Workshops that polish, push connectors home and drive small screws need a machine that works by touch. Parts lie a little differently each time, and a position-only robot breaks them or misses them. They need a seven-axis, force-controlled robot arm. An operator teaches it by taking hold of the upper arm or forearm, and it must yield to a hand there. The seventh axis lets the elbow move aside while the tool stays put.

The arm stands on benches beside people, so nothing may hang outside that could snag. Water jets and polishing dust reach it. It works two shifts a day. A separate control box supplies it. If power fails, the arm must stay where it is, with its load. This is a premium product, but spending must serve the sense of touch.

| Need | Target or limit |
|---|---|
| Payload | 4 kg anywhere in reach, two-shift duty |
| Reach from base axis, tool pointing down | at least 800 mm |
| Mass without control box | at most 25 kg |
| Joint speed | base to elbow 100°/s; beyond the elbow 250°/s |
| Turn of the tool | at least ±150° |
| Repeatability | ±0.1 mm |
| Smallest force felt along the tool axis | 0.5 N |
| Power loss | holds 4 kg at any reach |
| Protection, surroundings | IP65, 0 to 45 °C |
| Tool face | ISO 9409-1-50-4-M6 |
| Supply for powered tools, at the head | 24 V, 0.4 A |
| Bench plate | four M8 on a 144 mm circle, two 6 mm dowels on the same circle |
| Control box | 48 V DC, 720 W in all; two stop channels, either of which must stop the arm |
| Volume | 400 a year |

**Design reasoning**

**What 4 kg costs at the shoulder**

I put 395 mm between shoulder and elbow and 385 mm between elbow and wrist. The tool axis lies 110 mm beyond the wrist, so a tool pointing down reaches 780 + 110 = 890 mm. At the required 800 mm the elbow is therefore still bent, and the tool can move every way.

The worst load comes with the wrist turned so that the tool face is farthest out. It then lies √(172² + 110²) = 204 mm from the wrist axis and 984 mm from the shoulder. The payload alone asks 4 × 9.81 × 0.984 = 39 N m. With the arm's own weight I estimate 118 N m at the shoulder and up to 55 N m at the elbow and upper arm roll.

**Two sizes of joint, not one or seven**

Roll and pitch joints alternate. Each is a cartridge with motor, gear, brake, sensors and electronics, half in one link and half in the next.

One small size fails at the shoulder: its gear peaks at 64 N m. One large size fails too. It weighs about 1.2 kg more per joint. At the five outer joints, 0.20 to 0.89 m from the shoulder, that adds 1.2 × 9.81 × 2.86 = 34 N m, and 152 N m is over the large gear's 123 N m peak. So base and shoulder get the large cartridge in 122 mm barrels, and the other five joints the small one in 98 mm.

| Joints | Motor, continuous | Gear | Motor gives, at 68% efficiency | Gear, mean / peak |
|---|---|---|---|---|
| Base, shoulder | 1.25 N m | 160:1 | 136 N m | 75 / 123 N m |
| Upper arm roll, elbow | 0.5 N m | 160:1 | 54 N m | 34 / 64 N m |
| Forearm roll, wrist, tool roll | 0.5 N m | 100:1 | 34 N m | 34 / 39 N m, limited by the controller |

The wrist needs 4 × 9.81 × 0.204 = 8 N m for the payload, plus the head's weight. It takes 100:1 because 280°/s then needs 4,667 rpm; 160:1 would need 7,467.

Strain wave gears leave room for a hollow middle. A crossed roller bearing behind each gear takes the tilt.

**Touch in two places**

Motor current is the cheap way to sense force. The gear loses about a third of the torque, though, and an error of only 1% of 123 N m is already 1.2 N at full reach.

A sensor at the tool feels 0.5 N but knows nothing of a hand on the forearm. Sensors in the joints feel the hand, but each joint's seal drags past its sensor, and 0.5 N at full reach is only 0.5 N m at the shoulder. I fit both.

Each joint's output passes through a 7075 wheel with four spokes. In the large one they are 8 × 12 mm. At 123 N m each carries 123 / (4 × 0.034) = 900 N, which bends it to about 73 MPa. A similar tilt adds about 95 MPa. Together that is roughly a third of the yield stress. The notch at the windows' 2.5 mm corners and fatigue aren't in that sum; both have to be worked out before release.

In the head, two steel plates are joined by six looped springs with strain gauges. Along the axis each bridge gives 1.5 µV per newton against 0.8 µV of noise, so six together resolve 0.8 / 1.5 / √6 = 0.2 N. 

Such soft springs need protection. Four posts with 0.2 mm axial gaps bear from an estimated 30 N m of tilt, when the loops see about 740 MPa of their 980 MPa yield. An error of 0.02 mm in a gap costs 70 MPa. The plates' outer faces are therefore ground after welding and hardening, and the posts go in after that.

**Cables through the middle**

No joint turns more than 340°, so slip rings aren't needed. Power, bus and sensor cables of 4, 3.2 and 2.4 mm run through an 11.7 mm liner in each output tube. A silicone grip in each cartridge keeps twist off the plugs; the twist spreads over 260 to 400 mm of cable.

Each joint has its own drive board, so only power and bus run the arm's length. One stop channel shuts down the gate drivers and the brake's low side. The other cuts the 12 V of both. Either removes torque and closes the brakes. A board in the head makes the tool's 24 V.

**Hollow links at 400 a year**

An elbow link milled from solid needs a block of about 118 × 101 × 240 mm, nearly 8 kg, most of it chips. Pressure dies for six large shapes don't pay at this volume, and the hollow necks need cores anyway. So base, links and head are sand cast in A356, heat treated to T6, then machined at the joint seats. One casting serves on both sides of the elbow.

The links' general walls are 4 mm. The neck is open under its cover, so its sideways bending enters the joint's sleeve at the cover seam's two kinks. In column, upper arm and elbow links the wall swells there by 5 or 6 mm.

Side covers are moulded in PC-ABS, with brass limiters that carry the screw force past the plastic. Housings are turned 6061; shafts and output tubes are 42CrMo4.

**Where no screwdriver reaches**

At pitch joints, axial screws lie under the covers. At the base they are reached through the open foot. Where a roll joint enters a neck, axial heads would be out of a driver's line. There the link is shrunk on by 0.08 mm and held by eight radial M4 screws. At the base joint's output, 123 N m of torque and as much tilt ask √(275² + 549²) = 610 N at each screw; fit and screws hold an estimated 1,100 N.

**Keeping water out and air pressure even**

O-rings squeezed by 23% seal the fixed side of the joints, lip seals the turning side, and gaskets the covers. A sealed arm would push on its own force sensor as it warms, so a membrane vent sits in the base. The remaining 30 Pa on a 90 mm circle is 0.2 N.

**Bought parts**

Gears, frameless motors, bearings, brakes, encoder rings, seals, gauges, connectors and screws are bought.

**Assembly and service**

Each cartridge is built, run in and calibrated on the bench. The arm then grows outward from the base: link, cables, next cartridge. At radial screws the link's mouth is first warmed to 100 °C. The force sensor, tool flange, covers and base plate follow.

Service loops let hidden plugs be mated outside the castings. Taking a shrunk link off again means warming it, which is the price of that joint.

**Check against the brief**

None of the changes asked for below is in the model that follows yet; all of them must be before its release.

- Payload: lifting at full stretch is to be tested. It asks 118 of 123 N m with the payload's centre at the tool face; a centre 100 mm farther out asks 4 N m more, which leaves almost nothing for acceleration. Two-shift duty there is missed: shoulder and elbow exceed the gears' mean limits of 75 and 34 N m, so the controller limits speed and time. Larger gears would need larger barrels. Shoulder, upper arm roll and elbow must get them all the same, with mean limits above their loads and motors to match; the weight they add has to be worked into loads and mass, and the choice of two joint sizes made anew.
- Reach: met, 890 mm.
- Mass: open. With bought parts reckoned as solid, the model's pieces weigh about 22.7 kg, and cables and board parts an estimated 0.3 kg: 23 kg, to be confirmed on the scale. Larger gears, motors and barrels, stronger brakes and end stops may add 2 kg at most. A large cartridge weighs 1.2 kg more than a small one, so two of them at upper arm roll and elbow would already add 2.4 kg; weight must come out elsewhere.
- Speed: rated 120 to 140°/s up to the elbow and 280°/s beyond; to be tested under load.
- Tool turn: met, ±170°; its end stops may take up to 20° of that at each end.
- Repeatability: to be tested. One step of the shoulder's 18-bit output encoder is 0.02 mm at 890 mm.
- Force: 0.2 N of noise and, while the arm warms by 1 K a minute, 0.2 N of air pressure make 0.4 N against the 0.5 N allowed; to be tested. Yielding to a hand is to be tested too, with the seals' drag allowed for.
- Power loss: missed by the brakes alone; with the gears' friction it is to be tested. The shoulder brake alone holds 0.7 × 160 = 112 N m, short of 118; gear friction must supply the rest. The elbow's 0.35 × 160 = 56 N m barely covers its 55. Both joints and the upper arm roll need stronger brakes that hold with a margin without friction, at the cost of room and current.
- IP65 and 0 to 45 °C: to be tested.
- Tool face: met, with four M6 and a 6 mm pin hole on a 50 mm circle, a 63 mm boss and a 31.5 mm recess.
- Bench plate: met, with four 9 mm holes for M8 and two 6 mm dowel holes on a 144 mm circle.
- Tool supply: rated 0.5 A, to be tested.
- Control box: an estimated 620 W for shoulder and elbow lifting 4 kg at full speed and reach, within 720 W; the added weight and the stronger brakes must fit into the 100 W left. Both stop channels are to be tested.
- Volume: the processes suit 400 a year. Cost: not costed; the sum, and how much of it serves touch, must be worked out.
- Two-shift life: not shown. For gears and bearings it must be calculated. Seals need a life test, and so do the cables, which twist up to 170° each way over as little as 260 mm; if they fail, they need more free length.
- Elbow aside, tool still: met, as seven joints against six tool coordinates leave one motion free.
- Nothing to snag: the arm's own cables run inside, and the supply lead leaves at the base. A powered tool's lead hangs outside at the head and needs a clip that holds it close.

Three weak spots remain. If a drive fault closes a brake at full speed and load, the gears may see 205 or 99 N m, over their momentary limits of 152 and 76, and must be inspected. A broken gear would drop the arm despite its brake, so the new gears' momentary limits must exceed the new brakes' blow. There are also no hard end stops; travel relies on the controller. Each joint needs one at both ends of its travel that yields enough to halt it from full speed within its gear's momentary limit, so that a control fault can't tear cables or drive a link into its neighbour. Within its travel the elbow can still close on a hand, so a monitor independent of the controller must stop the arm when force or speed is too high.

design.py (build123d, millimetres) builds the pieces and their assembly, and ends with product, the parts list, where each made piece names the folder of its shop programs. Its other words: bodies: what moves as one, the first standing still; joins: how the copies of a body hold; joints: a tree, each at 0 in the pose drawn; couples: gears, screws, belts and cables; cables: drawn only; order: each copy with the way it comes from, and how far; show: about six seconds of the product at work; stands: false if it is held, hung or bolted down; mounted: what a wall, door or bench holds; yearly: how many are made in a year; spec: the ratings, loads, sizes and flows of such a product; drives: what moves each axis; tools: tool points with their payload. Part 1 of 3:

FILE: design.py
"""Seven-axis force-controlled arm, 4 kg, with a six-axis force sensor in its head."""

import math
from collections import defaultdict, namedtuple
from functools import cache

from build123d import *


# ---------------------------------------------------------------- axes
# rated: the gear's limit for the mean torque; peak: its repeated peak, or the controller's limit at the wrist. A gear passes 68% of its motor's torque,
# so peak takes 1.13 N m of the large motor (1.25 for good, 3.5 briefly) and 0.59 of the small one (0.5 for good, 1.4 briefly).
# Fully stretched with 4 kg, the shoulder holds 118 N m, upper arm roll and elbow up to 55: under peak, but over the gears' mean, so the controller limits speed and time there.
Drive = namedtuple("Drive", "name stands low high speed rated peak ratio")
DRIVES = (
    Drive("base", 0, -160, 160, 120, 75, 123, 160),
    Drive("shoulder", -41, -130, 130, 120, 75, 123, 160),
    Drive("upper arm roll", 0, -170, 170, 140, 34, 64, 160),
    Drive("elbow", 99, -107, 154, 140, 34, 64, 160),
    Drive("forearm roll", 0, -170, 170, 280, 34, 39, 100),
    Drive("wrist", 50, -80, 260, 280, 34, 39, 100),
    Drive("tool roll", 0, -170, 170, 280, 34, 39, 100),
)
BASE_HEIGHT = 155
HEAD_AT = (-48, 73, 110)  # the tool roll's split, from the wrist's: along the tool axis, aside, outward
TOOL_FACE = 124  # from the tool roll's split
SPLIT = 2  # each link ends this far from its split
RING_TOP, RING_WIDTH = 1.5, 3.3  # a ring clears the turning link by 0.5 and the other by 0.2
LIGHT_ROOT = 0.9  # the radius at each side of the light ring's skirt, half its wall

# ---------------------------------------------------------------- joint modules: z = 0 at the split, the output toward +z
Module = namedtuple("Module", "name shell seat depth flange window bolt bolt_length bolt_circle rim waist room shield_circle "
                    "stator stack winding stator_bore rotor_bore brake brake_length brake_circle brake_disc "
                    "gear gear_screw gear_screw_length gear_circle pitch spline cup "
                    "rollers boss hub_screw hub_screw_length hub_circle hub_pin sensor hub sensor_rim spoke")
LARGE = Module("Large", shell=122, seat=112, depth=59, flange=6, window=88, bolt=5, bolt_length=16, bolt_circle=100,
               rim=16, waist=91, room=86, shield_circle=78, stator=70, stack=18, winding=66, stator_bore=51, rotor_bore=40,
               brake=54, brake_length=12, brake_circle=48, brake_disc=41,
               gear=85, gear_screw=4, gear_screw_length=35, gear_circle=75, pitch=63.5, spline=7, cup=30,
               rollers=56, boss=44, hub_screw=5, hub_screw_length=30, hub_circle=34, hub_pin=26, sensor=13, hub=47, sensor_rim=88, spoke=8)
SMALL = Module("Small", shell=98, seat=90, depth=52, flange=5, window=72, bolt=4, bolt_length=12, bolt_circle=80,
               rim=12.5, waist=77, room=72, shield_circle=66, stator=60, stack=10, winding=56.4, stator_bore=43, rotor_bore=33,
               brake=50, brake_length=10, brake_circle=44, brake_disc=36,
               gear=70, gear_screw=3, gear_screw_length=30, gear_circle=62, pitch=50.8, spline=6, cup=27,
               rollers=46, boss=36, hub_screw=4, hub_screw_length=25, hub_circle=27, hub_pin=22, sensor=12, hub=45, sensor_rim=70, spoke=5)
MODULES = (LARGE, LARGE, SMALL, SMALL, SMALL, SMALL, SMALL)
PLAY, TIGHT, K5, SLIP = 0.04, 0.02, 0.01, 0.03  # of a spigot in its H7 bore; of a dowel in its N7 bore; of a bearing on its k5 seat, and in its F6 bore
SEAT_PLAY = 0.12  # of a module in its link, H7/e7
# A roll mouth ends in a land that is this much under the module's rim. Warmed to 100 C it slides home with 0.07 to spare, and grips as it cools.
SHRINK = 0.08
SHOULDER, SHOULDER_AT, SHOULDER_EDGE = 1, 9, 0.3  # each mouth is counterbored for a housing's collar, or for a seal's case, which is pressed against the shoulder
LEAD_IN, EDGE_BREAK = 0.5, 0.3
SCREWS = 8  # in each ring of screws
BOLT_TURN = 22.5  # the axial bolts stand between the radial screws
RADIAL_SCREW, RADIAL_LENGTH, RADIAL_FROM_END = 4, 12, 5
RADIAL_SINK, RADIAL_RECESS = 9.8, 0.4
DOWEL, DOWEL_LENGTH, DOWEL_DEPTH, DOWEL_TURN = 3, 8, 5.5, 11.25
COLLAR = (-7.5, RING_TOP)  # the housing's front seat, which carries the ring and the O-ring
CORD, CORD_AT, CORD_GROOVE, GLAND = 1.5, -6, 2, 1.15  # the O-ring between module and link is squeezed 23%
FRICTION_SHIM = 0.2
GEAR_FACE, GEAR_PILOT, GEAR_THREAD = 13, 2.5, 7
GEAR_DOWEL_PLAY = 0.1  # in the circular spline, so that the pilot alone centres it
FRONT_BEARING, FRONT_BEARING_AT = (30, 42, 7), 4  # 6806
STACK_TOP, END_TURNS, ROTOR_PROUD, AIR_GAP = -5, 4.5, 2, 0.6
# The heights behind the motor are the small module's; in the large one all lies further back by its longer stack.
SHIELD, SHIELD_SCREWS, SHIELD_TURN, SHIELD_LIP, SHIELD_BOSS = (-30, -22), 4, 45, 1, 41
END_SHIM, SHIM_AT = (31, 36.8, 0.3), SHIELD[0] + SHIELD_LIP  # keeps the wave washer off the aluminium
WAVE_WASHER, WAVES, WAVE_HEIGHT, WAVE_FREE, WAVE_AT = (31, 36.6, 0.4), 3, 1.5, 3.8, SHIM_AT + END_SHIM[2]
REAR_BEARING, REAR_BEARING_AT = (25, 37, 7), WAVE_AT + WAVE_HEIGHT  # 6805
SHAFT_BORE, SHAFT_END, SHAFT_TIP, SHAFT_SHOULDER = 19, -46, 13.5, REAR_BEARING_AT + REAR_BEARING[2]
CAM_CIRCLE, CAM_SCREWS = 24.5, 4
BRAKE_SHAFT, BRAKE_FLATS, BRAKE_SCREWS, BRAKE_TURN = 24, 22.5, 3, 30
ENCODER_SEAT, ENCODER_SHOULDER, MOTOR_RING, OUTPUT_RING = 22, -43, 55, 30
READER_HEIGHT, READER_GAP, ENCODER_TRACKS = 0.9, 0.4, (24.3, 11.2)  # iC-MU; the middles between each ring's two tracks, of 64 and 63, and of 32 and 31 pole pairs
TUBE, TUBE_BORE, TUBE_PILOT, TUBE_SEAT, TUBE_SHOULDER, TUBE_PROUD = 16, 12.5, 20, 15, -46.5, 4
LEAD_SLOT, LEAD_SLOT_AT, LEAD_RADIUS = 8, 27.5, 33  # the motor's leads are laid into a slot in the end shield, toward -x, and pass the boards outside
HUB_PIN_TURN, HUB_PIN_DEPTH = 67.5, 3.5  # one dowel lines up all that the hub's screws pass
LIGHT_RADIUS, LIGHT_TURN, LIGHT_HOLE = 41, 101.25, 3  # the light ring's lead passes the housing here
SEAL_WIDTH, LIP_BENT, SEAL_CASE, CASE_WIDTH, CASE_TIGHT = 7, 0.5, 0.5, 6.5, 0.18  # a metal case's oversize to ISO 6194-1
SPOKES, SPOKE_TURN, WINDOW_CORNER = 4, BOLT_TURN, 2.5
GAUGE_THICK, SHEAR_GAUGE = 0.2, (7, 4)
SMALL_SCREW = 2.5
LINER_WALL, LINER_GRIP, LINER_FLARE = 0.4, 0.15, 0.5
GREASE_BUSH, GREASE_GAP = 6, 0.15  # between motor shaft and output tube
POWER_D, SIGNAL_D, SENSE_D, IN_TUBE, LANE_TURN = 4, 3.2, 2.4, 3, 211  # the cables in the output tube, and how far off its axis they run
GRIP, GRIP_BODY, GRIP_FLANGE, GRIP_SLIT, GRIP_FLAT = 16, 2.1, (18, 1.5), 0.6, 1

# ---------------------------------------------------------------- boards
BOARD, BOARD_HOLE = 1.6, 2.7
PEG, PEG_BACK = 3, 4.65  # of a Micro-Fit socket, behind its mouth
POST_CIRCLE, POSTS, LONG_POST, SHORT_POST = 62, 3, 22, 6
DRIVE_BOARD, ENCODER_BOARD, TORQUE_BOARD, TOOL_BOARD = (69, 20), (69, 15), (46, 15), (62, 0)  # across, middle hole
DRIVE_FLAT, ENCODER_FLAT = 24, 29  # from the middle: room for the motor's and the brake's leads
TORQUE_CIRCLE, TORQUE_TURN = 39, SPOKE_TURN + 90
ENCODER_BOARD_AT = SHIELD[0] - LONG_POST
ENCODER_FACE = ENCODER_BOARD_AT + READER_HEIGHT + READER_GAP
DRIVE_BOARD_AT = ENCODER_BOARD_AT - BOARD - SHORT_POST
ENCODER_LINK, ENCODER_LINK_TURN = 17, 0  # the header that joins the two boards as they are stacked
# A side-entry socket's place on its board has its origin in the mouth, and x the way that it faces.
SOCKET_MOUTH, SOCKET_HEIGHT, OUTWARD_MOUTH = 19, 2.6, DRIVE_FLAT - 0.7
SOCKETS = {name: Rot(0, 0, turn) * Pos(SOCKET_MOUTH, 0) * Rot(0, 0, 180)
           for name, turn in (("power in", 94), ("bus in", 57), ("torque", 24), ("power out", 293), ("bus out", 331))}
SOCKETS |= {name: Rot(0, 0, 180) * Pos(OUTWARD_MOUTH, aside) for name, aside in (("motor", 0), ("brake", -11), ("thermistor", 11))}
SOCKETS["light"] = Rot(0, 0, -LIGHT_TURN) * Pos(DRIVE_BOARD[0] / 2 - 1.5, 0)
TORQUE_SOCKET, TORQUE_SOCKET_RADIUS, SHEAR_MOUTH = 160, 15.5, TORQUE_BOARD[0] / 2 - 1
TOOL_SOCKET_RADIUS, TOOL_SOCKETS = 22, {"power in": 315, "bus in": 65, "tool": 180}  # they face along their circle
GAUGE_SOCKETS = 25  # the circle of the force gauges' upright sockets

# ---------------------------------------------------------------- links: y along the pitch axis from its split, z toward the roll end
# neck: where it is slimmest (z), how wide, its inner and outer side (y); full: where it has grown to the roll end's tube
# crown, dome, edge: the cap's height, the radius of its top and of its edge; blend: between barrel and neck
# kink, slope: where the cap's seam leaves its plane, and how steeply; pins: the cap's screws (x, z)
# Where the seam runs out flat through the wall, casting and cap end in a land of 0.5, and still squeeze the gasket over about 2.5.
# lip: the arc that the casting is milled back to (x and distance from the kink of its tip, radius); tail: the curve that the cap ends at (x, z)
# swell: how much thicker the casting's wall is at the seam's two kinks
Link = namedtuple("Link", "pitch roll tube end neck full crown dome edge blend kink slope pins lip tail swell", defaults=(None, None, 0))
COLUMN = Link(LARGE, LARGE, LARGE.shell, (0, 30, 210), (45, 100, 3, 90), 155, 93, 260, 39, 42, 60, 35, ((-41, 52), (41, 52), (0, -51.5)),
              lip=(0, 33, 38), tail=((-40, 70.8), (0, 88.8), (40, 70.8)), swell=6)
UPPER_ARM = Link(LARGE, SMALL, SMALL.shell, (0, 35, 202.5), (45, 100, 3, 87), 155, 92, 260, 39, 42, 60, 35, ((-41, 52), (41, 52), (0, -51.5)),
                 lip=(0, 27.5, 37), tail=((-36, 71.3), (0, 84), (36, 71.3)), swell=6)
ELBOW = Link(SMALL, SMALL, SMALL.shell, (-20, 27.5, 192.5), (35, 82, 3, 80), 140, 85, 220, 34, 35, 48, 32, ((-41, 42), (27, 42), (0, -41)),
             lip=(-13, 30.5, 29), tail=((-46, 53.7), (-40, 62.6), (-25, 73.8), (-5, 74.4), (17, 63.9)), swell=5)
WRIST = Link(SMALL, SMALL, SMALL.shell, (0, 30, 192.5), (35, 84, 3, 79), 138, 82, 220, 34, 35, 48, 32, ((-34, 42), (34, 42), (0, -40)),
             lip=(0, 29, 30), tail=((-34, 57), (0, 74.5), (34, 57)))
NECK = Link(SMALL, SMALL, 86, (2, 70, 106), (25, 78, 8, 70), 106, 81, 220, 32, 26, 48, 75, ((-30, 30), (30, 30), (0, -40)))
WALL, CAP_WALL = 4, 2.6
UNDER_SKIN = 1  # of the sleeve round a mouth
HEEL, HEEL_ROUND, HEEL_SLOPE = 8, 3, 30  # the metal behind a pitch mouth's end face: its height over the split, its radius into the sleeve, and its fall toward the neck's wall
SWELL_REACH, WEB_TURN, WEB_ROUND = 36, 28, 3  # from a kink; how far round the sleeve a boss's web runs, and its radius into it
LIP_FROM, LIP_DEPTH, LIP_ROUND = 10, 3, 6  # from the kink, under the seam, and the radius of its ends in a swollen wall
CAP_GAP, GASKET, GASKET_EYE = 1.1, 1.5, 4.2
CAP_SCREW, CAP_SCREW_LENGTH, CAP_SCREW_SEAT, CAP_RECESS, CAP_POST, CAP_BOSS, CAP_BOSS_DEPTH = 3, 8, 3.5, 6.2, 9.6, 13, 9
LIMITER, LIMITER_FLANGE, LIMITER_TIGHT = (3.1, 4.5), (6, 0.5), 0.06  # a brass sleeve takes each screw's force past the plastic
MEDALLION, MEDALLION_DEPTH = 38, 0.5
DRAFT = 1

# ---------------------------------------------------------------- base
FOOT, FOOT_HEIGHT, FLARE_TOP = 162, 10, 98
FOOT_CIRCLE, FOOT_BOLTS, FOOT_BOLT, SCALLOP, FOOT_SEAT = 144, 4, 8, 14, 9
FOOT_DOWEL, FOOT_DOWEL_DEPTH = 6, 8
PLATE, PLATE_THICK, PLATE_CIRCLE, PLATE_SCREWS, PLATE_SCREW, PLATE_LENGTH, PLATE_SINK = 131, 3, 122, 6, 3, 10, 6.7
BASE_BORE, BASE_LIP, LIP_TOP, GASKET_STEP = 113, 110, 14, 116.6
SOCKET_AT, SOCKET_SEAT, SOCKET_SPOT, SOCKET_BORE, SOCKET_D, SOCKET_LENGTH = 28, 66, 34, 20, 23, 25
SOCKET_FLANGE, SOCKET_PITCH, SOCKET_THREAD = (25, 3), 19.8, 6.5  # the square flange of an M23 panel socket
# All rooms of the arm breathe through the output tubes and a membrane in the back of the base. While their 5 litres warm by 1 K a minute, 30 Pa remain: 0.2 N on the tool flange.
VENT, VENT_PITCH, VENT_LENGTH, VENT_TURN, VENT_SEAT, VENT_SPOT = 12, 1.5, 10, 90, 68, 26  # M12 x 1.5

# ---------------------------------------------------------------- head: z from the tool roll's split
HEAD_LENGTH, HEAD_TOP, HEAD_BORE, HEAD_SHOULDER, HEAD_SWELL, NECK_BLEND = 104, 94, 88, 14, 0.85, 6
HEAD_CAP_HEIGHT, CAP_EDGE, HEAD_GAP, HEAD_GASKET = 15.5, 0.3, 1.3, 2
SKIRT, SKIRT_OUTSIDE, SKIRT_INSIDE = 2.8, HEAD_BORE - 0.2, HEAD_BORE - 3.8
# The cap is pushed on at any angle, and its hooks catch in a groove; a blade in the notch levers it off.
HOOKS, HOOK_WIDTH, HOOK_AT, HOOK_NOSE, HOOK_CATCH, HOOK_RETURN = 4, 6, 13, 3.5, 0.6, 30
GROOVE, GROOVE_WIDTH, GROOVE_TOP = HEAD_BORE + 2.4, 4, HEAD_LENGTH + HEAD_GAP - HOOK_AT + 0.04
NOTCH, NOTCH_HEIGHT, NOTCH_AT = 8, 1.5, 45.4  # toward the neck
HEAD_INSET = 20  # the tool roll's module lies this much deeper in the head
STRIP_WIDTH, STRIP_THICK = 5, 1.2
SLEEVE_LENGTH, SLEEVE_BORE, BAND, BAND_SEAT, BAND_LAP, BAND_SQUEEZE = 95, 70, 8, 93, 3.5, 1
FLATS, FLAT_RADIUS, FLAT_AT, FLAT_HEIGHT, FLAT_CORNER = 4, 45.5, 53.5, 23, 3
FLAT_PILOT, FLAT_PILOT_DEPTH, FLAT_SCREW, FLAT_PITCH, FLAT_THREAD = 8, 4, 4, 18, 6
SCOOP, SCOOP_TOP, SCOOP_DEPTH, SCOOP_LEAN = 32, 37, 10, 16
SENSOR_AT, SENSOR_PLATE, SENSOR_SHEET, LOOP_HEIGHT = 77, 4.5, 5, 24  # a plate's outer face is ground down from the sheet
LOOPS, LOOP_RADIUS, LOOP_TURN, LOOP_THICK, LOOP_WEB = 6, 29, 15, 4, 2
LOBE, LOBE_AT, LOOP_WAIST, PILLAR, LOOP_FOOT, TENON, TENON_HEIGHT = 12, 8.5, 7, 4, 11, 6, 3
UPPER_CIRCLE, LOWER_CIRCLE, SENSOR_SCREWS, SENSOR_SCREW, SENSOR_THREAD = 80, 44, 4, 4, 9.5
UPPER_PLATE, LOWER_PLATE = (SMALL.seat - 0.3, 37), (71, 34)  # across, middle hole
LOOP_GAUGE, LOOP_GAUGE_FROM, LOOP_GAUGE_ARC = 3.4, 15, 60  # on one lobe of each loop
# Four posts of the lower plate reach through the upper one. They bear from 30 N m, 2.8 kN along or 60 N m about the axis, with 740 MPa in the loops.
# Each gap lies between a face that is ground after welding and hardening and one of a post that is pressed in after that, so it holds to 0.02, or 70 MPa.
STOPS, STOP_CIRCLE, STOP_TURN, STOP, STOP_NECK, STOP_HOLE, STOP_GAP, STOP_EAR = 4, 77, 45, 8, 6, 6.5, 0.2, 12
STOP_BODY, STOP_HEAD, STOP_SPOT = 7.4, (11, 1.5), 0.4  # the spot for a post's shoulder is ground through its seat in the lower plate
STOP_ROOM = 0.12  # over a post's head, more than head and pocket scatter, so that the tool flange seats on the plate
STOP_SCREW, STOP_THREAD, STOP_WASHER, STOP_POCKET = 3, 9, (3.2, 9, 0.8), (12, 5)
TOOL_POST, TOOL_POST_CIRCLE = 6, 44
END_FACE, END_ROUND = 118, 7
TOOL_BOSS, TOOL_RECESS, TOOL_CIRCLE, TOOL_SCREW, TOOL_THREAD, TOOL_PIN, TOOL_DEPTH = 63, 31.5, 50, 6, 8, 6, 6  # ISO 9409-1-50-4-M6
TOOL_SOCKET_THREAD, TOOL_SOCKET_FLAT = 10, 2

PITCH = {2.5: 0.45, 3: 0.5, 4: 0.7, 5: 0.8, 6: 1}
TAP_DRILL = {2.5: 2.05, 3: 2.5, 4: 3.3, 5: 4.2, 6: 5}
CLEAR = {2.5: 2.9, 3: 3.4, 4: 4.5, 5: 5.5, 8: 9}
HEAD = {2.5: 4.5, 3: 5.5, 4: 7, 5: 8.5}
COUNTERBORE = {2.5: 5, 3: 6, 4: 7.5, 5: 9}
UP, DOWN = (Align.CENTER, Align.CENTER, Align.MIN), (Align.CENTER, Align.CENTER, Align.MAX)
FLIP = Rot(180, 0, 0)


# ================================================================ features
def half_section(*corners):
    """The outline that is revolved about z. A corner is (diameter, z), with a chamfer as third number, or a radius if that is negative."""
    with BuildSketch() as section:
        with BuildLine():
            Polyline(*[(c[0] / 2, c[1]) for c in corners], close=True)
        make_face()
        for d, z, size in (c for c in corners if len(c) > 2):
            corner = section.vertices().sort_by_distance((d / 2, z))[0]
            chamfer(corner, size) if size > 0 else fillet(corner, -size)
    return Plane.XZ * section.sketch


def tube_section(bore, outside, low, high, edge=0.3):
    return half_section((bore, low, edge), (outside, low, edge), (outside, high, edge), (bore, high, edge))


def circle(d, count, turn=0, z=0):
    """Places on a hole circle."""
    return [Rot(0, 0, turn + 360 * k / count) * Pos(d / 2, 0, z) for k in range(count)]


def around(radius, z, count=SCREWS, turn=0):
    """Places round a cylinder, with z pointing outward."""
    return [place * Rot(0, 90, 0) for place in circle(2 * radius, count, turn, z)]


def turned_over(where):
    return [place * FLIP for place in where]


def drill(places, d, depth):
    with Locations(*places):
        Cylinder(d / 2, depth, align=DOWN, mode=Mode.SUBTRACT)


def tap(places, d, depth):
    """A blind thread, drilled three pitches deeper."""
    drill(places, d, depth)
    drill(places, TAP_DRILL[d], depth + 3 * PITCH[d])


def countersink(places, d, across, depth):
    drill(places, d, depth)
    with Locations(*places):
        Cone(d / 2, across / 2, (across - d) / 2, align=DOWN, mode=Mode.SUBTRACT)


# ================================================================ the links' skin
def ease(t):
    t = min(max(t, 0), 1)
    return t * t * (3 - 2 * t)


def blend(a, b, width):
    """The nearer of two surfaces, with a fillet where they meet."""
    return min(a, b) - (max(width - abs(a - b), 0) / width) ** 2.4 * width / 4.8


def lean(link, z):
    return link.end[0] * math.sin(math.pi / 2 * min(z / link.full, 1))


def off_neck(link, x, y, z):
    """How far a point lies outside the neck: an ellipse that grows into the roll end's tube."""
    slim, wide, inner, outer = link.neck
    grown = ease((z - slim) / (link.full - slim))
    a, b, middle = (p + (q - p) * grown for p, q in ((wide / 2, link.tube / 2), ((outer - inner) / 2, link.tube / 2), ((outer + inner) / 2, link.end[1])))
    u, v = (x - lean(link, z)) / a + 1e-9, (y - middle) / b
    size = math.hypot(u, v)
    return (size - 1) * size / math.hypot(u / a, v / b) + max(slim - z, 0) ** 2 / 100


def off_skin(link, x, y, z, least=3):
    """How far a point lies outside the skin: barrel and neck, blended up to the split and closed by the cap's crown."""
    width = blend(link.blend, max(off_neck(link, x, 0, z) + y, 0) + least, 15)
    body = blend(math.hypot(x, z) - link.pitch.shell / 2, off_neck(link, x, y, z), width)
    crown = y - link.crown + (x * x + min(z, 0) ** 2) / (2 * link.dome) - max(z - 30, 0) ** 2 / 400
    return -blend(-body, -crown, link.edge)


def seam(link):
    return link.pitch.depth + link.pitch.flange


def off_room(link, x, y, z):
    """The same for the room inside; the wall thins from the casting's to the cap's."""
    slope = math.radians(link.slope)
    over = blend(y - seam(link), (y - seam(link)) * math.cos(slope) - (z - link.kink) * math.sin(slope), 8)
    return off_skin(link, x, y, z, 3 + 8 * ease(1 - y / 20)) + WALL + (CAP_WALL - WALL) * ease((over + 12) / 22)


def off_swollen_room(link, x, y, z):
    """The neck is open under the cap, so its sideways bending passes into the sleeve at the seam's kinks; the wall swells toward them."""
    return off_room(link, x, y, z) + link.swell * sum(ease(1 - math.dist((x, y, z), (aside, seam(link), link.kink)) / SWELL_REACH) for aside, _ in link.pins[:2])


@cache
def elbow_body(link, off=off_skin, rows=80, points=52, within=0.08):
    """The solid through sections that start square to the roll end and fan round the inner corner until they are square to the barrel."""
    corner = 6
    inner = link.pitch.shell / 2 + corner

    def reach(start, way):
        (x, y, z), (u, v, w), near, far = start, way.normalized(), 10, 20
        while off(link, x + u * far, y + v * far, z + w * far) < 0:
            near, far = far, far + 10
        while far - near > 0.002:
            half = (near + far) / 2
            near, far = (half, far) if off(link, x + u * half, y + v * half, z + w * half) < 0 else (near, half)
        return start + Vector(u, v, w) * near

    sections = []
    for t in (row / rows for row in range(rows + 1)):
        fan = math.pi / 2 * (0.25 * t * t + 0.75 * ease(0.7 * t + 0.3 * t * t) ** 1.5)
        way = Vector(0, math.cos(fan), -math.sin(fan))
        middle = Vector(0, -corner, inner + (link.end[2] + 4 - inner) * max(1 - t / 0.62, 0) ** 2) + way * (inner - 8 * math.cos(fan))
        middle += Vector(lean(link, middle.Z) * ease(middle.Z / inner), 0, 0)
        near, far = reach(middle, -way), reach(middle, way)
        middle = (near + far) / 2
        across = reach(middle, Vector(1, 0, 0)) - middle
        ring = [reach(middle, across * math.sin(turn) + (near - middle) * math.cos(turn)) for turn in (2 * math.pi * (k + 0.5) / points for k in range(points))]
        sections.append(ring + ring[:1])
    face = Face.make_surface_from_array_of_points(sections, tol=within, min_deg=3, max_deg=3)
    return Solid(Shell([face, *(Face(Wire([edge])) for edge in face.edges() if (edge @ 0 - edge @ 1).length < 1e-3)]))


def skin(link):
    return elbow_body(link)


def room(link, off=off_room):
    return elbow_body(link, off, 72, 44, 0.25)


def over_seam(link, lift=0):
    """All that lies on the cap's side of the seam."""
    slope = math.radians(link.slope)
    y, z = seam(link) + lift, link.kink - lift * math.tan(slope / 2)
    top = y + 45
    with BuildPart() as side:
        with BuildSketch(Plane.YZ):
            Polygon((y, -90), (top, -90), (top, z + 45 / math.tan(slope)), (y, z), align=None)
        extrude(amount=90, both=True)
    return side.part


# A mouth takes one end of a joint module; its z points from the split into the link.
PITCH_MOUTH = Rot(-90, 0, 0)
HEAD_MOUTH = Pos(HEAD_AT) * Rot(0, 90, 0)
BASE_MOUTH = Pos(0, 0, BASE_HEIGHT) * FLIP


def roll_mouth(link):
    return Pos(link.end) * FLIP


def seam_slope(link):
    """In the middle of the kink, with x up the seam's slope and z out of it."""
    return Pos(0, seam(link), link.kink) * Rot(-link.slope, 0, 0) * PITCH_MOUTH * Rot(0, 0, -90)


def cap_pins(link, lift=0):
    return [Pos(x, seam(link) + lift, z) * PITCH_MOUTH for x, z in link.pins]


def bolts(m, mouth, z):
    return [mouth * place for place in circle(m.bolt_circle, SCREWS, BOLT_TURN, z)]


def dowel(m, mouth, z):
    return [mouth * place for place in circle(m.bolt_circle, 1, DOWEL_TURN, z)]


def radial_screws(m, mouth, below=0):
    return [mouth * place for place in around(m.shell / 2 - below, m.depth - RADIAL_FROM_END)]


def sleeve(m, mouth, depth, under_skin=UNDER_SKIN):
    """The metal round a mouth, which the room leaves free."""
    return mouth * Pos(0, 0, -20) * Solid.make_cylinder(m.shell / 2 - under_skin, depth + 20)


def heeled_sleeve(link):
    """The pitch mouth's sleeve, which spreads into a heel where the neck's room comes up behind the end face."""
    d = link.pitch.shell - 2 * UNDER_SKIN
    toe = d + 2 * HEEL / math.tan(math.radians(HEEL_SLOPE))
    section = half_section((0, -20), (toe, -20), (toe, 0), (d, HEEL, -HEEL_ROUND), (d, seam(link)), (0, seam(link)))
    return PITCH_MOUTH * Solid.revolve(section.face(), 360, Axis.Z)


def collar(m):
    return m.seat + 2 * SHOULDER


def land(m):
    return m.seat - SEAT_PLAY - SHRINK


def seat_section(m, depth, shrunk):
    """What is cut away at a mouth: the end face, the counterbore with its lead-in, the seat or its land, and the window in the flange."""
    past, shoulder, rim = depth + m.flange + 0.5, depth - m.depth + SHOULDER_AT, depth - m.sensor
    floor = ((m.seat, rim), (land(m), rim), (land(m), depth)) if shrunk else ((m.seat, depth),)
    return half_section((0, -20), (m.shell + 3, -20), (m.shell + 3, SPLIT), (collar(m), SPLIT, LEAD_IN), (collar(m), shoulder), (m.seat, shoulder, SHOULDER_EDGE),
                        *floor, (m.window, depth), (m.window, past), (0, past))


def cut_seat(m, mouth, depth, bolted):
    add(mouth * Solid.revolve(seat_section(m, depth, shrunk=not bolted).face(), 360, Axis.Z), mode=Mode.SUBTRACT)
    drill(dowel(m, mouth, depth + m.flange + 0.5), DOWEL + 0.05, m.flange + 1)
    if bolted:
        drill(bolts(m, mouth, depth + m.flange + 0.5), CLEAR[m.bolt], m.flange + 1)
    else:
        countersink(radial_screws(m, mouth, -0.2), CLEAR[RADIAL_SCREW], RADIAL_SINK + 0.4, (m.shell - m.seat) / 2 + 1)


def cap_bosses(link):
    """The bosses for the cap's two screws in the neck, on the seam. Under a swollen wall each runs on as a web, which ties that wall to the sleeve."""
    r = link.pitch.shell / 2 - UNDER_SKIN
    with BuildSketch() as bosses:
        pins = [Vector(x, -z) for x, z in link.pins[:2]]
        if link.swell:
            Circle(r)
            for pin in pins:
                end = pin.normalized().rotate(Axis.Z, math.copysign(WEB_TURN, pin.X)) * (r - 2)
                SlotCenterPoint((pin + end) / 2, pin, CAP_BOSS)
            for amount in (WEB_ROUND, -WEB_ROUND):  # rounds the inside corners
                offset(amount=amount)
        else:
            with Locations(*pins):
                Circle(CAP_BOSS / 2)
    return Pos(0, seam(link), 0) * PITCH_MOUTH * bosses.sketch


@cache
def hollow(link):
    """The room of a casting, less the metal round its mouths and under the cap's screws."""
    with BuildPart() as inside:
        add(room(link, off_swollen_room if link.swell else off_room))
        if link is NECK:
            add(sleeve(link.pitch, PITCH_MOUTH, seam(link)), mode=Mode.SUBTRACT)
            add(sleeve(SMALL, HEAD_MOUTH, HEAD_INSET + SMALL.depth + SMALL.flange, under_skin=0), mode=Mode.SUBTRACT)
        else:
            add(heeled_sleeve(link), mode=Mode.SUBTRACT)
            add(sleeve(link.roll, roll_mouth(link), link.roll.depth + link.roll.flange), mode=Mode.SUBTRACT)
            extrude(cap_bosses(link), CAP_BOSS_DEPTH, dir=(0, -1, 0), mode=Mode.SUBTRACT)
    return inside.part


def lip_outline(link):
    aside, tip, radius = link.lip
    with BuildSketch() as outline:
        with Locations((tip - radius, aside)):
            Circle(radius)
        split(bisect_by=Plane.YZ.offset(LIP_FROM))
        if link.swell:
            fillet(outline.vertices().group_by(Axis.X)[0], LIP_ROUND)
    return outline.sketch


def link_shell(link):
    with BuildPart() as shell:
        add(skin(link))
        add(over_seam(link), mode=Mode.SUBTRACT)
        add(hollow(link), mode=Mode.SUBTRACT)
        extrude(seam_slope(link) * Pos(0, 0, 1) * lip_outline(link), -LIP_DEPTH - 1, mode=Mode.SUBTRACT)
        cut_seat(link.pitch, PITCH_MOUTH, link.pitch.depth, bolted=True)
        cut_seat(link.roll, roll_mouth(link), link.roll.depth, bolted=False)
        drill(cap_pins(link)[:2], CAP_SCREW, CAP_BOSS_DEPTH + 0.2)
        drill(cap_pins(link)[2:], CAP_SCREW, link.pitch.flange + 0.5)
    return shell.part


def make_column():
    return link_shell(COLUMN)


def make_upper_arm():
    return link_shell(UPPER_ARM)


def make_elbow_link():
    return link_shell(ELBOW)


def make_wrist_link():
    return link_shell(WRIST)


def head_skin(neck):
    """The head's barrel, blended into its neck."""
    r = SMALL.shell / 2
    with BuildPart() as outside:
        with BuildSketch(Plane(HEAD_MOUTH * Rot(90, 0, 0))):
            with BuildLine():
                side = Bezier((r, 0), (r + HEAD_SWELL, -HEAD_AT[0]), (r, HEAD_LENGTH - HEAD_SHOULDER), weights=[1, 20, 1])  # draft
                TangentArc(side @ 1, (HEAD_TOP / 2, HEAD_LENGTH), tangent=side % 1)
                Polyline((HEAD_TOP / 2, HEAD_LENGTH), (0, HEAD_LENGTH), (0, 0), (r, 0))
            make_face()
        revolve(axis=Axis(HEAD_MOUTH))
        add(neck)
        joint = [e for e in outside.edges() if abs(math.hypot((e @ 0.5).Y - HEAD_AT[1], (e @ 0.5).Z - HEAD_AT[2]) - r) < 1 and abs(off_skin(NECK, *(e @ 0.5))) < 0.3]
        fillet(joint, NECK_BLEND)
    return outside.part


def head_top_section():
    floor = HEAD_INSET + SMALL.depth + SMALL.flange
    return half_section((0, floor), (HEAD_BORE, floor), (HEAD_BORE, GROOVE_TOP - GROOVE_WIDTH), (GROOVE, GROOVE_TOP - GROOVE_WIDTH), (GROOVE, GROOVE_TOP), (HEAD_BORE, GROOVE_TOP),
                        (HEAD_BORE, HEAD_LENGTH - LEAD_IN), (HEAD_BORE + 4 * LEAD_IN, HEAD_LENGTH + LEAD_IN), (0, HEAD_LENGTH + LEAD_IN))


def light_hole(z):
    return [HEAD_MOUTH * place for place in circle(2 * LIGHT_RADIUS, 1, -LIGHT_TURN, z)]


def make_head():
    depth = HEAD_INSET + SMALL.depth
    with BuildPart() as neck:
        add(skin(NECK))
        cut_seat(SMALL, PITCH_MOUTH, SMALL.depth, bolted=True)
        add(over_seam(NECK), mode=Mode.SUBTRACT)
    with BuildPart() as head:
        add(head_skin(neck.part))
        add(hollow(NECK), mode=Mode.SUBTRACT)
        add(HEAD_MOUTH * Solid.revolve(head_top_section().face(), 360, Axis.Z), mode=Mode.SUBTRACT)
        cut_seat(SMALL, HEAD_MOUTH, depth, bolted=True)
        drill(cap_pins(NECK), CAP_SCREW, SMALL.flange + 0.5)
        drill(light_hole(depth + SMALL.flange + 0.5), LIGHT_HOLE + 0.5, SMALL.flange + 1)
    return head.part


# ================================================================ caps
def cap_posts(link):
    """Posts for the screws, each tied to the wall beside it."""
    with BuildPart() as posts:
        for x, z in link.pins:
            outward = math.degrees(math.atan2(off_skin(link, x, seam(link), z - 1) - off_skin(link, x, seam(link), z + 1),
                                              off_skin(link, x + 1, seam(link), z) - off_skin(link, x - 1, seam(link), z)))
            with BuildSketch(Plane(Pos(x, seam(link) - 2, z) * PITCH_MOUTH * Rot(0, 0, outward))):
                with Locations((6, 0)):
                    SlotCenterToCenter(12, CAP_POST)
            extrude(amount=32, taper=-DRAFT)
    return posts.part


def cap_recesses(link):
    """For the screws with their limiters, and the round field on the crown."""
    lean = math.tan(math.radians(DRAFT))
    with BuildPart() as recesses:
        with Locations(PITCH_MOUTH * Pos(0, 0, link.crown - 8)):
            Cone(MEDALLION / 2 - 1, MEDALLION / 2 + 1, 14, align=UP)
        add(skin(link).moved(Pos(0, -MEDALLION_DEPTH, 0)), mode=Mode.SUBTRACT)
        with Locations(*cap_pins(link, CAP_SCREW_SEAT - LIMITER_FLANGE[1])):
            Cone(CAP_RECESS / 2, CAP_RECESS / 2 + 30 * lean, 30, align=UP)
            Cylinder((LIMITER[1] - LIMITER_TIGHT) / 2, CAP_SCREW_SEAT, align=DOWN)
    return recesses.part


@cache
def cap_room(link):
    with BuildPart() as inside:
        add(room(link))
        add(over_seam(link, -1), mode=Mode.INTERSECT)
        add(cap_posts(link), mode=Mode.SUBTRACT)
    return inside.part


def cap_outside(link):
    with BuildPart() as outside:
        add(skin(link))
        add(over_seam(link, CAP_GAP), mode=Mode.INTERSECT)
        if link.tail:
            left, right, beyond = link.tail[0], link.tail[-1], link.kink + 45
            with BuildSketch(Plane.XZ.offset(-seam(link))):
                with BuildLine():
                    Spline(*link.tail)
                    Polyline(right, (right[0], beyond), (left[0], beyond), left)
                make_face()
            extrude(amount=link.crown, dir=(0, 1, 0), mode=Mode.SUBTRACT)
    return outside.part


def side_cap(link):
    with BuildPart() as cap:
        add(cap_outside(link))
        add(cap_room(link), mode=Mode.SUBTRACT)
        add(cap_recesses(link), mode=Mode.SUBTRACT)
    return cap.part


def cap_gasket(link):
    """Silicone of 20 Shore A, drawn as moulded; an eye is stretched over each limiter, silicone adhesive tacks the rest to the cap's rim, and the screws squeeze it to CAP_GAP."""
    with BuildPart() as gasket:
        add(over_seam(link))
        add(over_seam(link, GASKET), mode=Mode.SUBTRACT)
        add(skin(link), mode=Mode.INTERSECT)
        add(cap_room(link), mode=Mode.SUBTRACT)
        drill(cap_pins(link, 2 * GASKET), GASKET_EYE, 3 * GASKET)
    return gasket.part


def make_column_cap():
    return side_cap(COLUMN)


def make_upper_arm_cap():
    return side_cap(UPPER_ARM)


def make_elbow_cap():
    return side_cap(ELBOW)


def make_wrist_cap():
    return side_cap(WRIST)


def make_neck_cap():
    return side_cap(NECK)


def make_column_gasket():
    return cap_gasket(COLUMN)


def make_upper_arm_gasket():
    return cap_gasket(UPPER_ARM)


def make_elbow_gasket():
    return cap_gasket(ELBOW)


def make_wrist_gasket():
    return cap_gasket(WRIST)


def make_neck_gasket():
    return cap_gasket(NECK)


def head_cap_section():
    r, h, outside, inside = HEAD_TOP / 2 - 0.3, HEAD_CAP_HEIGHT, SKIRT_OUTSIDE / 2, SKIRT_INSIDE / 2
    with BuildSketch() as section:
        with BuildLine():
            Bezier((r, CAP_EDGE), (r - 3, 0.65 * h), (0.7 * r, h), (0, h))
            Line((0, h), (0, h - CAP_WALL))
            Bezier((0, h - CAP_WALL), (0.7 * r, h - CAP_WALL), (inside - 2, 0.5 * h), (inside - 0.1, 1))
            Polyline((inside - 0.1, 1), (inside, -SKIRT), (outside, -SKIRT), (outside, 0), (r - CAP_EDGE, 0), (r, CAP_EDGE))
        make_face()
    return Plane.XZ * section.sketch


HOOK_BACK = ((SKIRT_INSIDE / 2 + 0.1, -SKIRT), (SKIRT_INSIDE / 2 + 0.3, -HOOK_AT - HOOK_NOSE))


def pry_notch():
    with BuildPart() as notch:
        with BuildSketch(Plane.YZ.offset(NOTCH_AT)):
            Trapezoid(NOTCH, NOTCH_HEIGHT, 45, align=(Align.CENTER, Align.MIN))
        extrude(amount=HEAD_TOP / 2)
    return notch.part


def make_head_cap():
    face, tip, slope = SKIRT_OUTSIDE / 2 - 0.2, HEAD_BORE / 2 + HOOK_CATCH, math.tan(math.radians(HOOK_RETURN))
    crest, root = -HOOK_AT - HOOK_CATCH * slope, -HOOK_AT + (HEAD_BORE / 2 - face) * slope
    with BuildPart() as cap:
        revolve(head_cap_section(), Axis.Z)
        for place in circle(0, HOOKS):
            with BuildSketch(Plane(place * Plane.XZ.location)):
                Polygon(*HOOK_BACK, (face, -HOOK_AT - HOOK_NOSE), (tip, crest - 0.5), (tip, crest), (face, root), (face, -SKIRT), align=None)
            extrude(amount=HOOK_WIDTH / 2, both=True)
        add(pry_notch(), mode=Mode.SUBTRACT)
    return cap.part


def make_head_gasket():
    """Closed-cell foam, drawn as cut; the cap squeezes it to HEAD_GAP with about 35 N."""
    with BuildPart() as gasket:
        with BuildSketch():
            Circle(HEAD_TOP / 2 - 0.2)
            Circle(HEAD_BORE / 2, mode=Mode.SUBTRACT)
        extrude(amount=HEAD_GASKET)
    return gasket.part


def ring_section(m):
    taper = 0.1
    return half_section((collar(m), 0), (m.shell, 0), (m.shell - taper, RING_WIDTH), (collar(m) + taper, RING_WIDTH))


def split_ring(m):
    with BuildPart() as ring:
        revolve(ring_section(m), Axis.Z)
    return ring.part


def make_large_ring():
    return split_ring(LARGE)


def make_small_ring():
    return split_ring(SMALL)


def light_ring_section():
    """Its skirt reaches down to the housing's collar, and is bonded there."""
    m, bore, skirt = SMALL, SMALL.gear + 2 * STRIP_THICK + 0.2, RING_WIDTH - HEAD_INSET
    return half_section((bore, 0), (collar(m) - 3.9, 0, -LIGHT_ROOT), (collar(m) - 3.5, skirt), (collar(m) - 0.8, skirt), (collar(m) - 0.3, 0, -LIGHT_ROOT),
                        (m.shell, 0), (m.shell - 0.1, RING_WIDTH), (bore + 0.1, RING_WIDTH))


def make_light_ring():
    with BuildPart() as ring:
        revolve(light_ring_section(), Axis.Z)
    return ring.part


# ================================================================ base
PLATE_RECESS, PLATE_THREAD = PLATE_THICK + 0.2, PLATE_LENGTH - PLATE_THICK + 1
SOCKET_PLACE = Pos(SOCKET_SEAT, 0, SOCKET_AT) * Rot(0, 90, 0)
VENT_PLACE, VENT_WALL = around(VENT_SEAT, SOCKET_AT, 1, VENT_TURN)[0], VENT_SEAT - BASE_BORE / 2


def socket_screws(z=0):
    return circle(SOCKET_PITCH * math.sqrt(2), 4, 45, z)


def base_section():
    m, top = LARGE, BASE_HEIGHT - SPLIT
    seat, bore, lip, window, floor = m.seat / 2, BASE_BORE / 2, BASE_LIP / 2, m.window / 2, BASE_HEIGHT - m.depth
    step, under, mouth, shoulder = PLATE_RECESS + CAP_GAP, floor - m.flange, collar(m) / 2, BASE_HEIGHT - SHOULDER_AT
    with BuildSketch() as section:
        with BuildLine():
            TangentArc((m.shell / 2, FLARE_TOP), (FOOT / 2, FOOT_HEIGHT), tangent=(0, -1))
            Polyline((FOOT / 2, FOOT_HEIGHT), (FOOT / 2, 1), (FOOT / 2 - 1, 0), (PLATE / 2 + 0.3, 0), (PLATE / 2 + 0.3, PLATE_RECESS),
                     (GASKET_STEP / 2, PLATE_RECESS), (GASKET_STEP / 2, step), (lip, step), (lip, LIP_TOP), (bore, LIP_TOP + 2), (bore, under - 6), (lip, under - 4),
                     (lip, under), (window, under), (window, floor), (seat, floor), (seat, shoulder - SHOULDER_EDGE), (seat + SHOULDER_EDGE, shoulder),
                     (mouth, shoulder), (mouth, top - LEAD_IN), (mouth + LEAD_IN, top), (m.shell / 2 - EDGE_BREAK, top), (m.shell / 2, top - EDGE_BREAK),
                     (m.shell / 2, FLARE_TOP))
        make_face()
    return Plane.XZ * section.sketch


def make_base():
    m = LARGE
    with BuildPart() as base:
        revolve(base_section(), Axis.Z)
        drill(circle(FOOT_CIRCLE, FOOT_BOLTS, 45, FLARE_TOP), SCALLOP, FLARE_TOP - FOOT_SEAT)
        drill(circle(FOOT_CIRCLE, FOOT_BOLTS, 45, FOOT_SEAT), CLEAR[FOOT_BOLT], FOOT_SEAT)
        drill([FLIP * place for place in circle(FOOT_CIRCLE, 2, 90)], FOOT_DOWEL, FOOT_DOWEL_DEPTH)
        tap([FLIP * place for place in circle(PLATE_CIRCLE, PLATE_SCREWS, 30, -PLATE_RECESS)], PLATE_SCREW, PLATE_THREAD)
        drill(bolts(m, BASE_MOUTH, m.depth + m.flange), CLEAR[m.bolt], m.flange)
        drill(dowel(m, BASE_MOUTH, m.depth + m.flange), DOWEL + 0.05, m.flange)
        drill([SOCKET_PLACE * Pos(0, 0, 20)], SOCKET_SPOT, 20)
        drill([SOCKET_PLACE], SOCKET_BORE, 15)
        tap([SOCKET_PLACE * place for place in socket_screws()], SMALL_SCREW, SOCKET_THREAD)
        drill([VENT_PLACE * Pos(0, 0, 20)], VENT_SPOT, 20)
        drill([VENT_PLACE], VENT, VENT_WALL + 1)
    return base.part


def make_base_plate():
    with BuildPart() as plate:
        Cylinder(PLATE / 2, PLATE_THICK, align=UP)
        countersink(circle(PLATE_CIRCLE, PLATE_SCREWS, 30, PLATE_THICK), CLEAR[PLATE_SCREW], PLATE_SINK, PLATE_THICK)
    return plate.part


def make_base_gasket():
    with BuildPart() as gasket:
        with BuildSketch():
            Circle(GASKET_STEP / 2 - 0.3)
            Circle(BASE_LIP / 2, mode=Mode.SUBTRACT)
        extrude(amount=GASKET)
    return gasket.part


# ================================================================ joint modules, made pieces
def nose(m):
    return m.gear + 5


def setback(m):
    return m.stack - SMALL.stack


def slim_waist(m):
    """Its diameter, and where it begins."""
    return m.shield_circle + 6, SHIELD[1] - setback(m) + 3


def housing_section(m):
    seat, front, groove, (low, high), (slim, step) = m.seat - SEAT_PLAY, collar(m) - SEAT_PLAY, collar(m) - 2 * GLAND, COLLAR, slim_waist(m)
    bearing, lip = FRONT_BEARING[1] + SLIP, FRONT_BEARING_AT + FRONT_BEARING[2]
    pocket, shield = STACK_TOP + END_TURNS + 1.5, SHIELD[1] - setback(m)
    return half_section((m.room, -m.depth, LEAD_IN), (seat, -m.depth, LEAD_IN), (seat, m.rim - m.depth), (m.waist, m.rim - m.depth), (m.waist, step), (slim, step), (slim, low),
                        (front, low, 0.3), (front, CORD_AT), (groove, CORD_AT), (groove, CORD_AT + CORD_GROOVE), (front, CORD_AT + CORD_GROOVE), (front, high),
                        (nose(m), high), (nose(m), GEAR_FACE + GEAR_PILOT, 1), (m.gear + PLAY, GEAR_FACE + GEAR_PILOT, LEAD_IN), (m.gear + PLAY, GEAR_FACE),
                        (bearing - 3, GEAR_FACE), (bearing - 3, lip), (bearing, lip), (bearing, pocket, LEAD_IN), (m.winding + 1.6, pocket),
                        (m.winding + 1.6, STACK_TOP), (m.stator + 0.05, STACK_TOP), (m.stator + 0.05, shield, LEAD_IN), (m.room, shield))


def end_holes(m, mouth, blind):
    """What a link is fixed to, the same at both ends of a module: axial threads, radial threads and a dowel."""
    face = bolts(m, mouth, m.depth)
    tap(face, m.bolt, m.bolt_length - m.flange + 1.5) if blind else drill(face, m.bolt, m.sensor)
    drill(radial_screws(m, mouth, (m.shell - m.seat) / 2), RADIAL_SCREW, (m.seat - (m.room if blind else m.sensor_rim)) / 2 + 1)
    drill(dowel(m, mouth, m.depth), DOWEL - TIGHT, DOWEL_DEPTH)


def gear_dowels(m, z):
    """They clock the circular spline, and catch it if an overload passes the screws' friction."""
    return circle(m.gear_circle, 2, BOLT_TURN, z)


def shield_threads(m):
    return [FLIP * place for place in circle(m.shield_circle, SHIELD_SCREWS, SHIELD_TURN, setback(m) - SHIELD[1])]


def housing(m, lit=False):
    with BuildPart() as body:
        revolve(housing_section(m), Axis.Z)
        end_holes(m, FLIP, blind=True)
        tap(circle(m.gear_circle, SCREWS, 0, GEAR_FACE), m.gear_screw, GEAR_THREAD + 1.5)
        tap(shield_threads(m), SMALL_SCREW, 7)
        drill(gear_dowels(m, GEAR_FACE), DOWEL - TIGHT, DOWEL_DEPTH)
        if lit:
            drill(circle(2 * LIGHT_RADIUS, 1, LIGHT_TURN, COLLAR[1]), LIGHT_HOLE, m.depth + COLLAR[1])
    return body.part


def shield_section(m):
    """The rear bearing's outer ring slides in it, and the wave washer on its lip pushes the shaft toward the gear."""
    (back, front), bearing, lip = SHIELD, REAR_BEARING[1] + SLIP, END_SHIM[0]
    return half_section((lip, back), (m.room - PLAY, back), (m.room - PLAY, front, LEAD_IN), (SHIELD_BOSS, front), (SHIELD_BOSS, SHAFT_SHOULDER),
                        (bearing, SHAFT_SHOULDER, LEAD_IN), (bearing, SHIM_AT), (lip, SHIM_AT))


def end_shield(m):
    thick = SHIELD[1] - SHIELD[0]
    with BuildPart() as shield:
        revolve(shield_section(m), Axis.Z)
        drill(circle(m.shield_circle, SHIELD_SCREWS, SHIELD_TURN, SHIELD[1]), CLEAR[SMALL_SCREW], thick)
        drill(circle(m.brake_circle, BRAKE_SCREWS, BRAKE_TURN, SHIELD[1]), SMALL_SCREW, thick)
        drill(circle(POST_CIRCLE, POSTS, 0, SHIELD[1]), SMALL_SCREW, thick)
        with BuildSketch(Plane.XY.offset(SHIELD[0])):
            SlotCenterPoint((-m.room / 2, 0), (-LEAD_SLOT_AT, 0), LEAD_SLOT)
        extrude(amount=thick, mode=Mode.SUBTRACT)
    return shield.part

def shaft_section(m):
    front, rear, rotor = FRONT_BEARING[0] + K5, REAR_BEARING[0] + K5, m.rotor_bore - 0.03
    rotor_top, rotor_end = STACK_TOP + ROTOR_PROUD, STACK_TOP - m.stack - ROTOR_PROUD
    end, encoder, bearing, shoulder = (z - setback(m) for z in (SHAFT_END, ENCODER_SHOULDER, REAR_BEARING_AT, SHAFT_SHOULDER))
    return half_section((SHAFT_BORE, end), (ENCODER_SEAT - 0.03, end, 0.3), (ENCODER_SEAT - 0.03, encoder), (BRAKE_SHAFT, encoder, 0.3),
                        (BRAKE_SHAFT, bearing - 0.5), (rear, bearing), (rear, shoulder), (REAR_BEARING[0] + 3, shoulder), (REAR_BEARING[0] + 3, rotor_end),
                        (rotor, rotor_end, LEAD_IN), (rotor, rotor_top), (m.rotor_bore + 2, rotor_top), (m.rotor_bore + 2, rotor_top + 2), (FRONT_BEARING[0] + 2.5, rotor_top + 2),
                        (FRONT_BEARING[0] + 2.5, FRONT_BEARING_AT), (front, FRONT_BEARING_AT), (front, SHAFT_TIP, LEAD_IN), (SHAFT_BORE, SHAFT_TIP))


def motor_shaft(m):
    with BuildPart() as shaft:
        revolve(shaft_section(m), Axis.Z)
        with Locations(*circle(BRAKE_FLATS + 4, 2, 0, SHIELD[0] - setback(m))):
            Box(4, BRAKE_SHAFT, SHIELD[0] - SHAFT_END, align=DOWN, mode=Mode.SUBTRACT)
        tap(circle(CAM_CIRCLE, CAM_SCREWS, 45, SHAFT_TIP), SMALL_SCREW, 6)
    return shaft.part


def cup_boss(m):
    """Where the flexspline's boss begins, and the output tube's flange under it."""
    boss = m.cup - 0.5 * (m.hub_screw + 1)
    return boss, boss - m.hub_screw


def hub_screw_seat(m):
    return cup_boss(m)[1] + m.hub_screw_length


def output_tube_section(m):
    (top, bottom), pilot, tip = cup_boss(m), TUBE_PILOT - PLAY, m.depth - m.sensor + TUBE_PROUD
    end, shoulder = ENCODER_FACE - setback(m), TUBE_SHOULDER - setback(m)
    return half_section((TUBE_BORE, end, 0.3), (TUBE_SEAT - 0.03, end, 0.3), (TUBE_SEAT - 0.03, shoulder), (TUBE, shoulder), (TUBE, bottom),
                        (m.boss, bottom), (m.boss, top), (pilot, top), (pilot, tip, LEAD_IN), (TUBE_BORE, tip, 1))


def hub_pin(m, z):
    return circle(m.hub_circle, 1, HUB_PIN_TURN, z)


def output_tube(m):
    with BuildPart() as tube:
        revolve(output_tube_section(m), Axis.Z)
        drill(circle(m.hub_circle, SCREWS, 0, cup_boss(m)[0]), m.hub_screw, m.hub_screw)
        drill(hub_pin(m, cup_boss(m)[0]), DOWEL - TIGHT, m.hub_screw)
    return tube.part


def sensor_section(m):
    """The bore is wider beside the screws' heads, whose counterbores open into it."""
    low, seat, wide, heads = m.depth - m.sensor, m.seat - SEAT_PLAY, m.hub_circle - 4, hub_screw_seat(m)
    return half_section((TUBE_PILOT, low, LEAD_IN), (seat, low), (seat, m.depth, LEAD_IN), (wide, m.depth), (wide, heads), (TUBE_PILOT, heads))


def sensor_windows(m):
    """Four windows between the spokes; the gear's screws go in through them."""
    with BuildSketch() as windows:
        Circle(m.sensor_rim / 2)
        Circle(m.hub / 2, mode=Mode.SUBTRACT)
        with PolarLocations(m.sensor_rim / 4, SPOKES, SPOKE_TURN):
            Rectangle(m.sensor_rim * 0.6, m.spoke, mode=Mode.SUBTRACT)
        fillet([v for v in windows.vertices() if abs(v.Y) > 0.01], WINDOW_CORNER)
    return windows.sketch


SENSOR_RELIEF = 1  # the spokes lie this much under the hub and the rim


def shear_gauges(m):
    """On two opposite spokes, as one full bridge at 3.3 V: 14 uV for each N m in the large sensor and 29 in the small, against 0.9 uV of noise."""
    return circle((m.hub + m.sensor_rim) / 2, 2, SPOKE_TURN, m.depth - SENSOR_RELIEF)


def torque_sensor(m):
    with BuildPart() as sensor:
        revolve(sensor_section(m), Axis.Z)
        extrude(Pos(0, 0, m.depth) * sensor_windows(m), m.sensor, dir=(0, 0, -1), mode=Mode.SUBTRACT)
        with BuildSketch(Plane.XY.offset(m.depth)):
            Circle(m.sensor_rim / 2)
            Circle(m.hub / 2, mode=Mode.SUBTRACT)
        extrude(amount=-SENSOR_RELIEF, mode=Mode.SUBTRACT)
        end_holes(m, Pos(), blind=False)
        drill(circle(m.hub_circle, SCREWS, 0, m.depth), CLEAR[m.hub_screw], m.sensor)
        drill(circle(m.hub_circle, SCREWS, 0, m.depth), COUNTERBORE[m.hub_screw], m.depth - hub_screw_seat(m))
        drill([place * FLIP for place in hub_pin(m, m.depth - m.sensor)], DOWEL + 0.1, HUB_PIN_DEPTH)
        tap(circle(TORQUE_CIRCLE, 2, TORQUE_TURN, m.depth), SMALL_SCREW, 5.5)
    return sensor.part


def make_large_housing():
    return housing(LARGE)


def make_small_housing():
    return housing(SMALL)


def make_tool_roll_housing():
    return housing(SMALL, lit=True)


def make_large_end_shield():
    return end_shield(LARGE)


def make_small_end_shield():
    return end_shield(SMALL)


def make_large_motor_shaft():
    return motor_shaft(LARGE)


def make_small_motor_shaft():
    return motor_shaft(SMALL)


def make_large_output_tube():
    return output_tube(LARGE)


def make_small_output_tube():
    return output_tube(SMALL)


def make_large_torque_sensor():
    return torque_sensor(LARGE)


def make_small_torque_sensor():
    return torque_sensor(SMALL)


def make_cable_grip():
    """Takes the cables' twist off the plugs: they are laid in through the slits, the board's hole squeezes it shut, and a flat keys it there."""
    (flange, height), lanes = GRIP_FLANGE, circle(2 * IN_TUBE, 3, 0, GRIP_FLANGE[1])
    with BuildPart() as grip:
        revolve(half_section((0, -GRIP_BODY), (GRIP, -GRIP_BODY, LEAD_IN), (GRIP, 0), (flange, 0), (flange, height), (0, height)), Axis.Z)
        with Locations((GRIP_FLAT - GRIP / 2, 0, 0)):
            Box(GRIP_FLAT, GRIP, GRIP_BODY, align=(Align.MAX, Align.CENTER, Align.MAX), mode=Mode.SUBTRACT)
        for lane, d in zip(lanes, (POWER_D, SIGNAL_D, SENSE_D)):
            countersink([lane], d, d + 1, height + GRIP_BODY)
        with Locations(*lanes):
            Box(flange / 2, GRIP_SLIT, height + GRIP_BODY, align=(Align.MIN, Align.CENTER, Align.MAX), mode=Mode.SUBTRACT)
    return grip.part


# ================================================================ boards
def board_outline(size, screw_circle, screws, turn=0, flat=0, key=None, pegs=()):
    """key: the angle of a flat in the middle hole; pegs: the places of its Micro-Fit sockets."""
    with BuildSketch() as outline:
        Circle(size[0] / 2)
        if flat:
            with Locations((-flat, 0)):
                Rectangle(size[0], size[0], align=(Align.MAX, Align.CENTER), mode=Mode.SUBTRACT)
        if size[1]:
            Circle(size[1] / 2, mode=Mode.SUBTRACT)
        if key is not None:
            with PolarLocations(size[1] / 2, 1, key):
                Rectangle(2 * GRIP_FLAT, size[1])
        with PolarLocations(screw_circle / 2, screws, turn):
            Circle(BOARD_HOLE / 2, mode=Mode.SUBTRACT)
        for socket in pegs:
            with Locations(socket * Pos(-PEG_BACK, 0)):
                Circle(PEG / 2, mode=Mode.SUBTRACT)
    return outline.sketch


def along_circle(radius, turn):
    return Rot(0, 0, turn) * Pos(radius, 0) * Rot(0, 0, 90)


def make_drive_board():
    with BuildPart() as board:
        extrude(board_outline(DRIVE_BOARD, POST_CIRCLE, POSTS, flat=DRIVE_FLAT, pegs=[SOCKETS[name] for name in ("power in", "power out", "motor")]), BOARD)
    return board.part


def make_encoder_board():
    with BuildPart() as board:
        extrude(board_outline(ENCODER_BOARD, POST_CIRCLE, POSTS, flat=ENCODER_FLAT, key=180 - LANE_TURN), BOARD)
    return board.part


def make_torque_board():
    with BuildPart() as board:
        extrude(board_outline(TORQUE_BOARD, TORQUE_CIRCLE, 2, TORQUE_TURN), BOARD)
    return board.part


def make_tool_board():
    with BuildPart() as board:
        extrude(board_outline(TOOL_BOARD, TOOL_POST_CIRCLE, POSTS, pegs=[along_circle(TOOL_SOCKET_RADIUS, TOOL_SOCKETS["power in"])]), BOARD)
    return board.part


# ================================================================ lower head and force sensor
SLEEVE_SEAT = SMALL.depth - HEAD_INSET
SLEEVE_BOLT_SEAT = SLEEVE_SEAT + SMALL.flange
LOWER_PLATE_AT = SENSOR_AT + SENSOR_PLATE + LOOP_HEIGHT
FLANGE_FLOOR = LOWER_PLATE_AT + SENSOR_PLATE
FLANGE_SCREW_SEAT = LOWER_PLATE_AT + 12


def sleeve_section():
    m = SMALL
    return half_section((m.seat, SHOULDER_AT, SHOULDER_EDGE), (collar(m), SHOULDER_AT), (collar(m), SPLIT, LEAD_IN),
                        (m.shell, SPLIT, EDGE_BREAK), (m.shell, SLEEVE_LENGTH, EDGE_BREAK), (BAND_SEAT, SLEEVE_LENGTH), (BAND_SEAT, SLEEVE_LENGTH + BAND_LAP, 0.3),
                        (m.seat, SLEEVE_LENGTH + BAND_LAP, 0.3), (m.seat, SENSOR_AT), (SLEEVE_BORE, SENSOR_AT), (SLEEVE_BORE, SLEEVE_SEAT), (m.seat, SLEEVE_SEAT))


def scoops():
    """The floor of each scoop, with z along the way that it opens."""
    edge = SMALL.shell / 2 - SCOOP_DEPTH
    return [place * Rot(0, SCOOP_LEAN, 0) * Pos(SCOOP / 2, 0, 0) for place in circle(2 * edge, FLATS, 45, SCOOP_TOP)]


def flats():
    return around(FLAT_RADIUS, FLAT_AT, FLATS)


def flat_screws():
    return [flat * Pos(0, side * FLAT_PITCH / 2, 0) for flat in flats() for side in (-1, 1)]
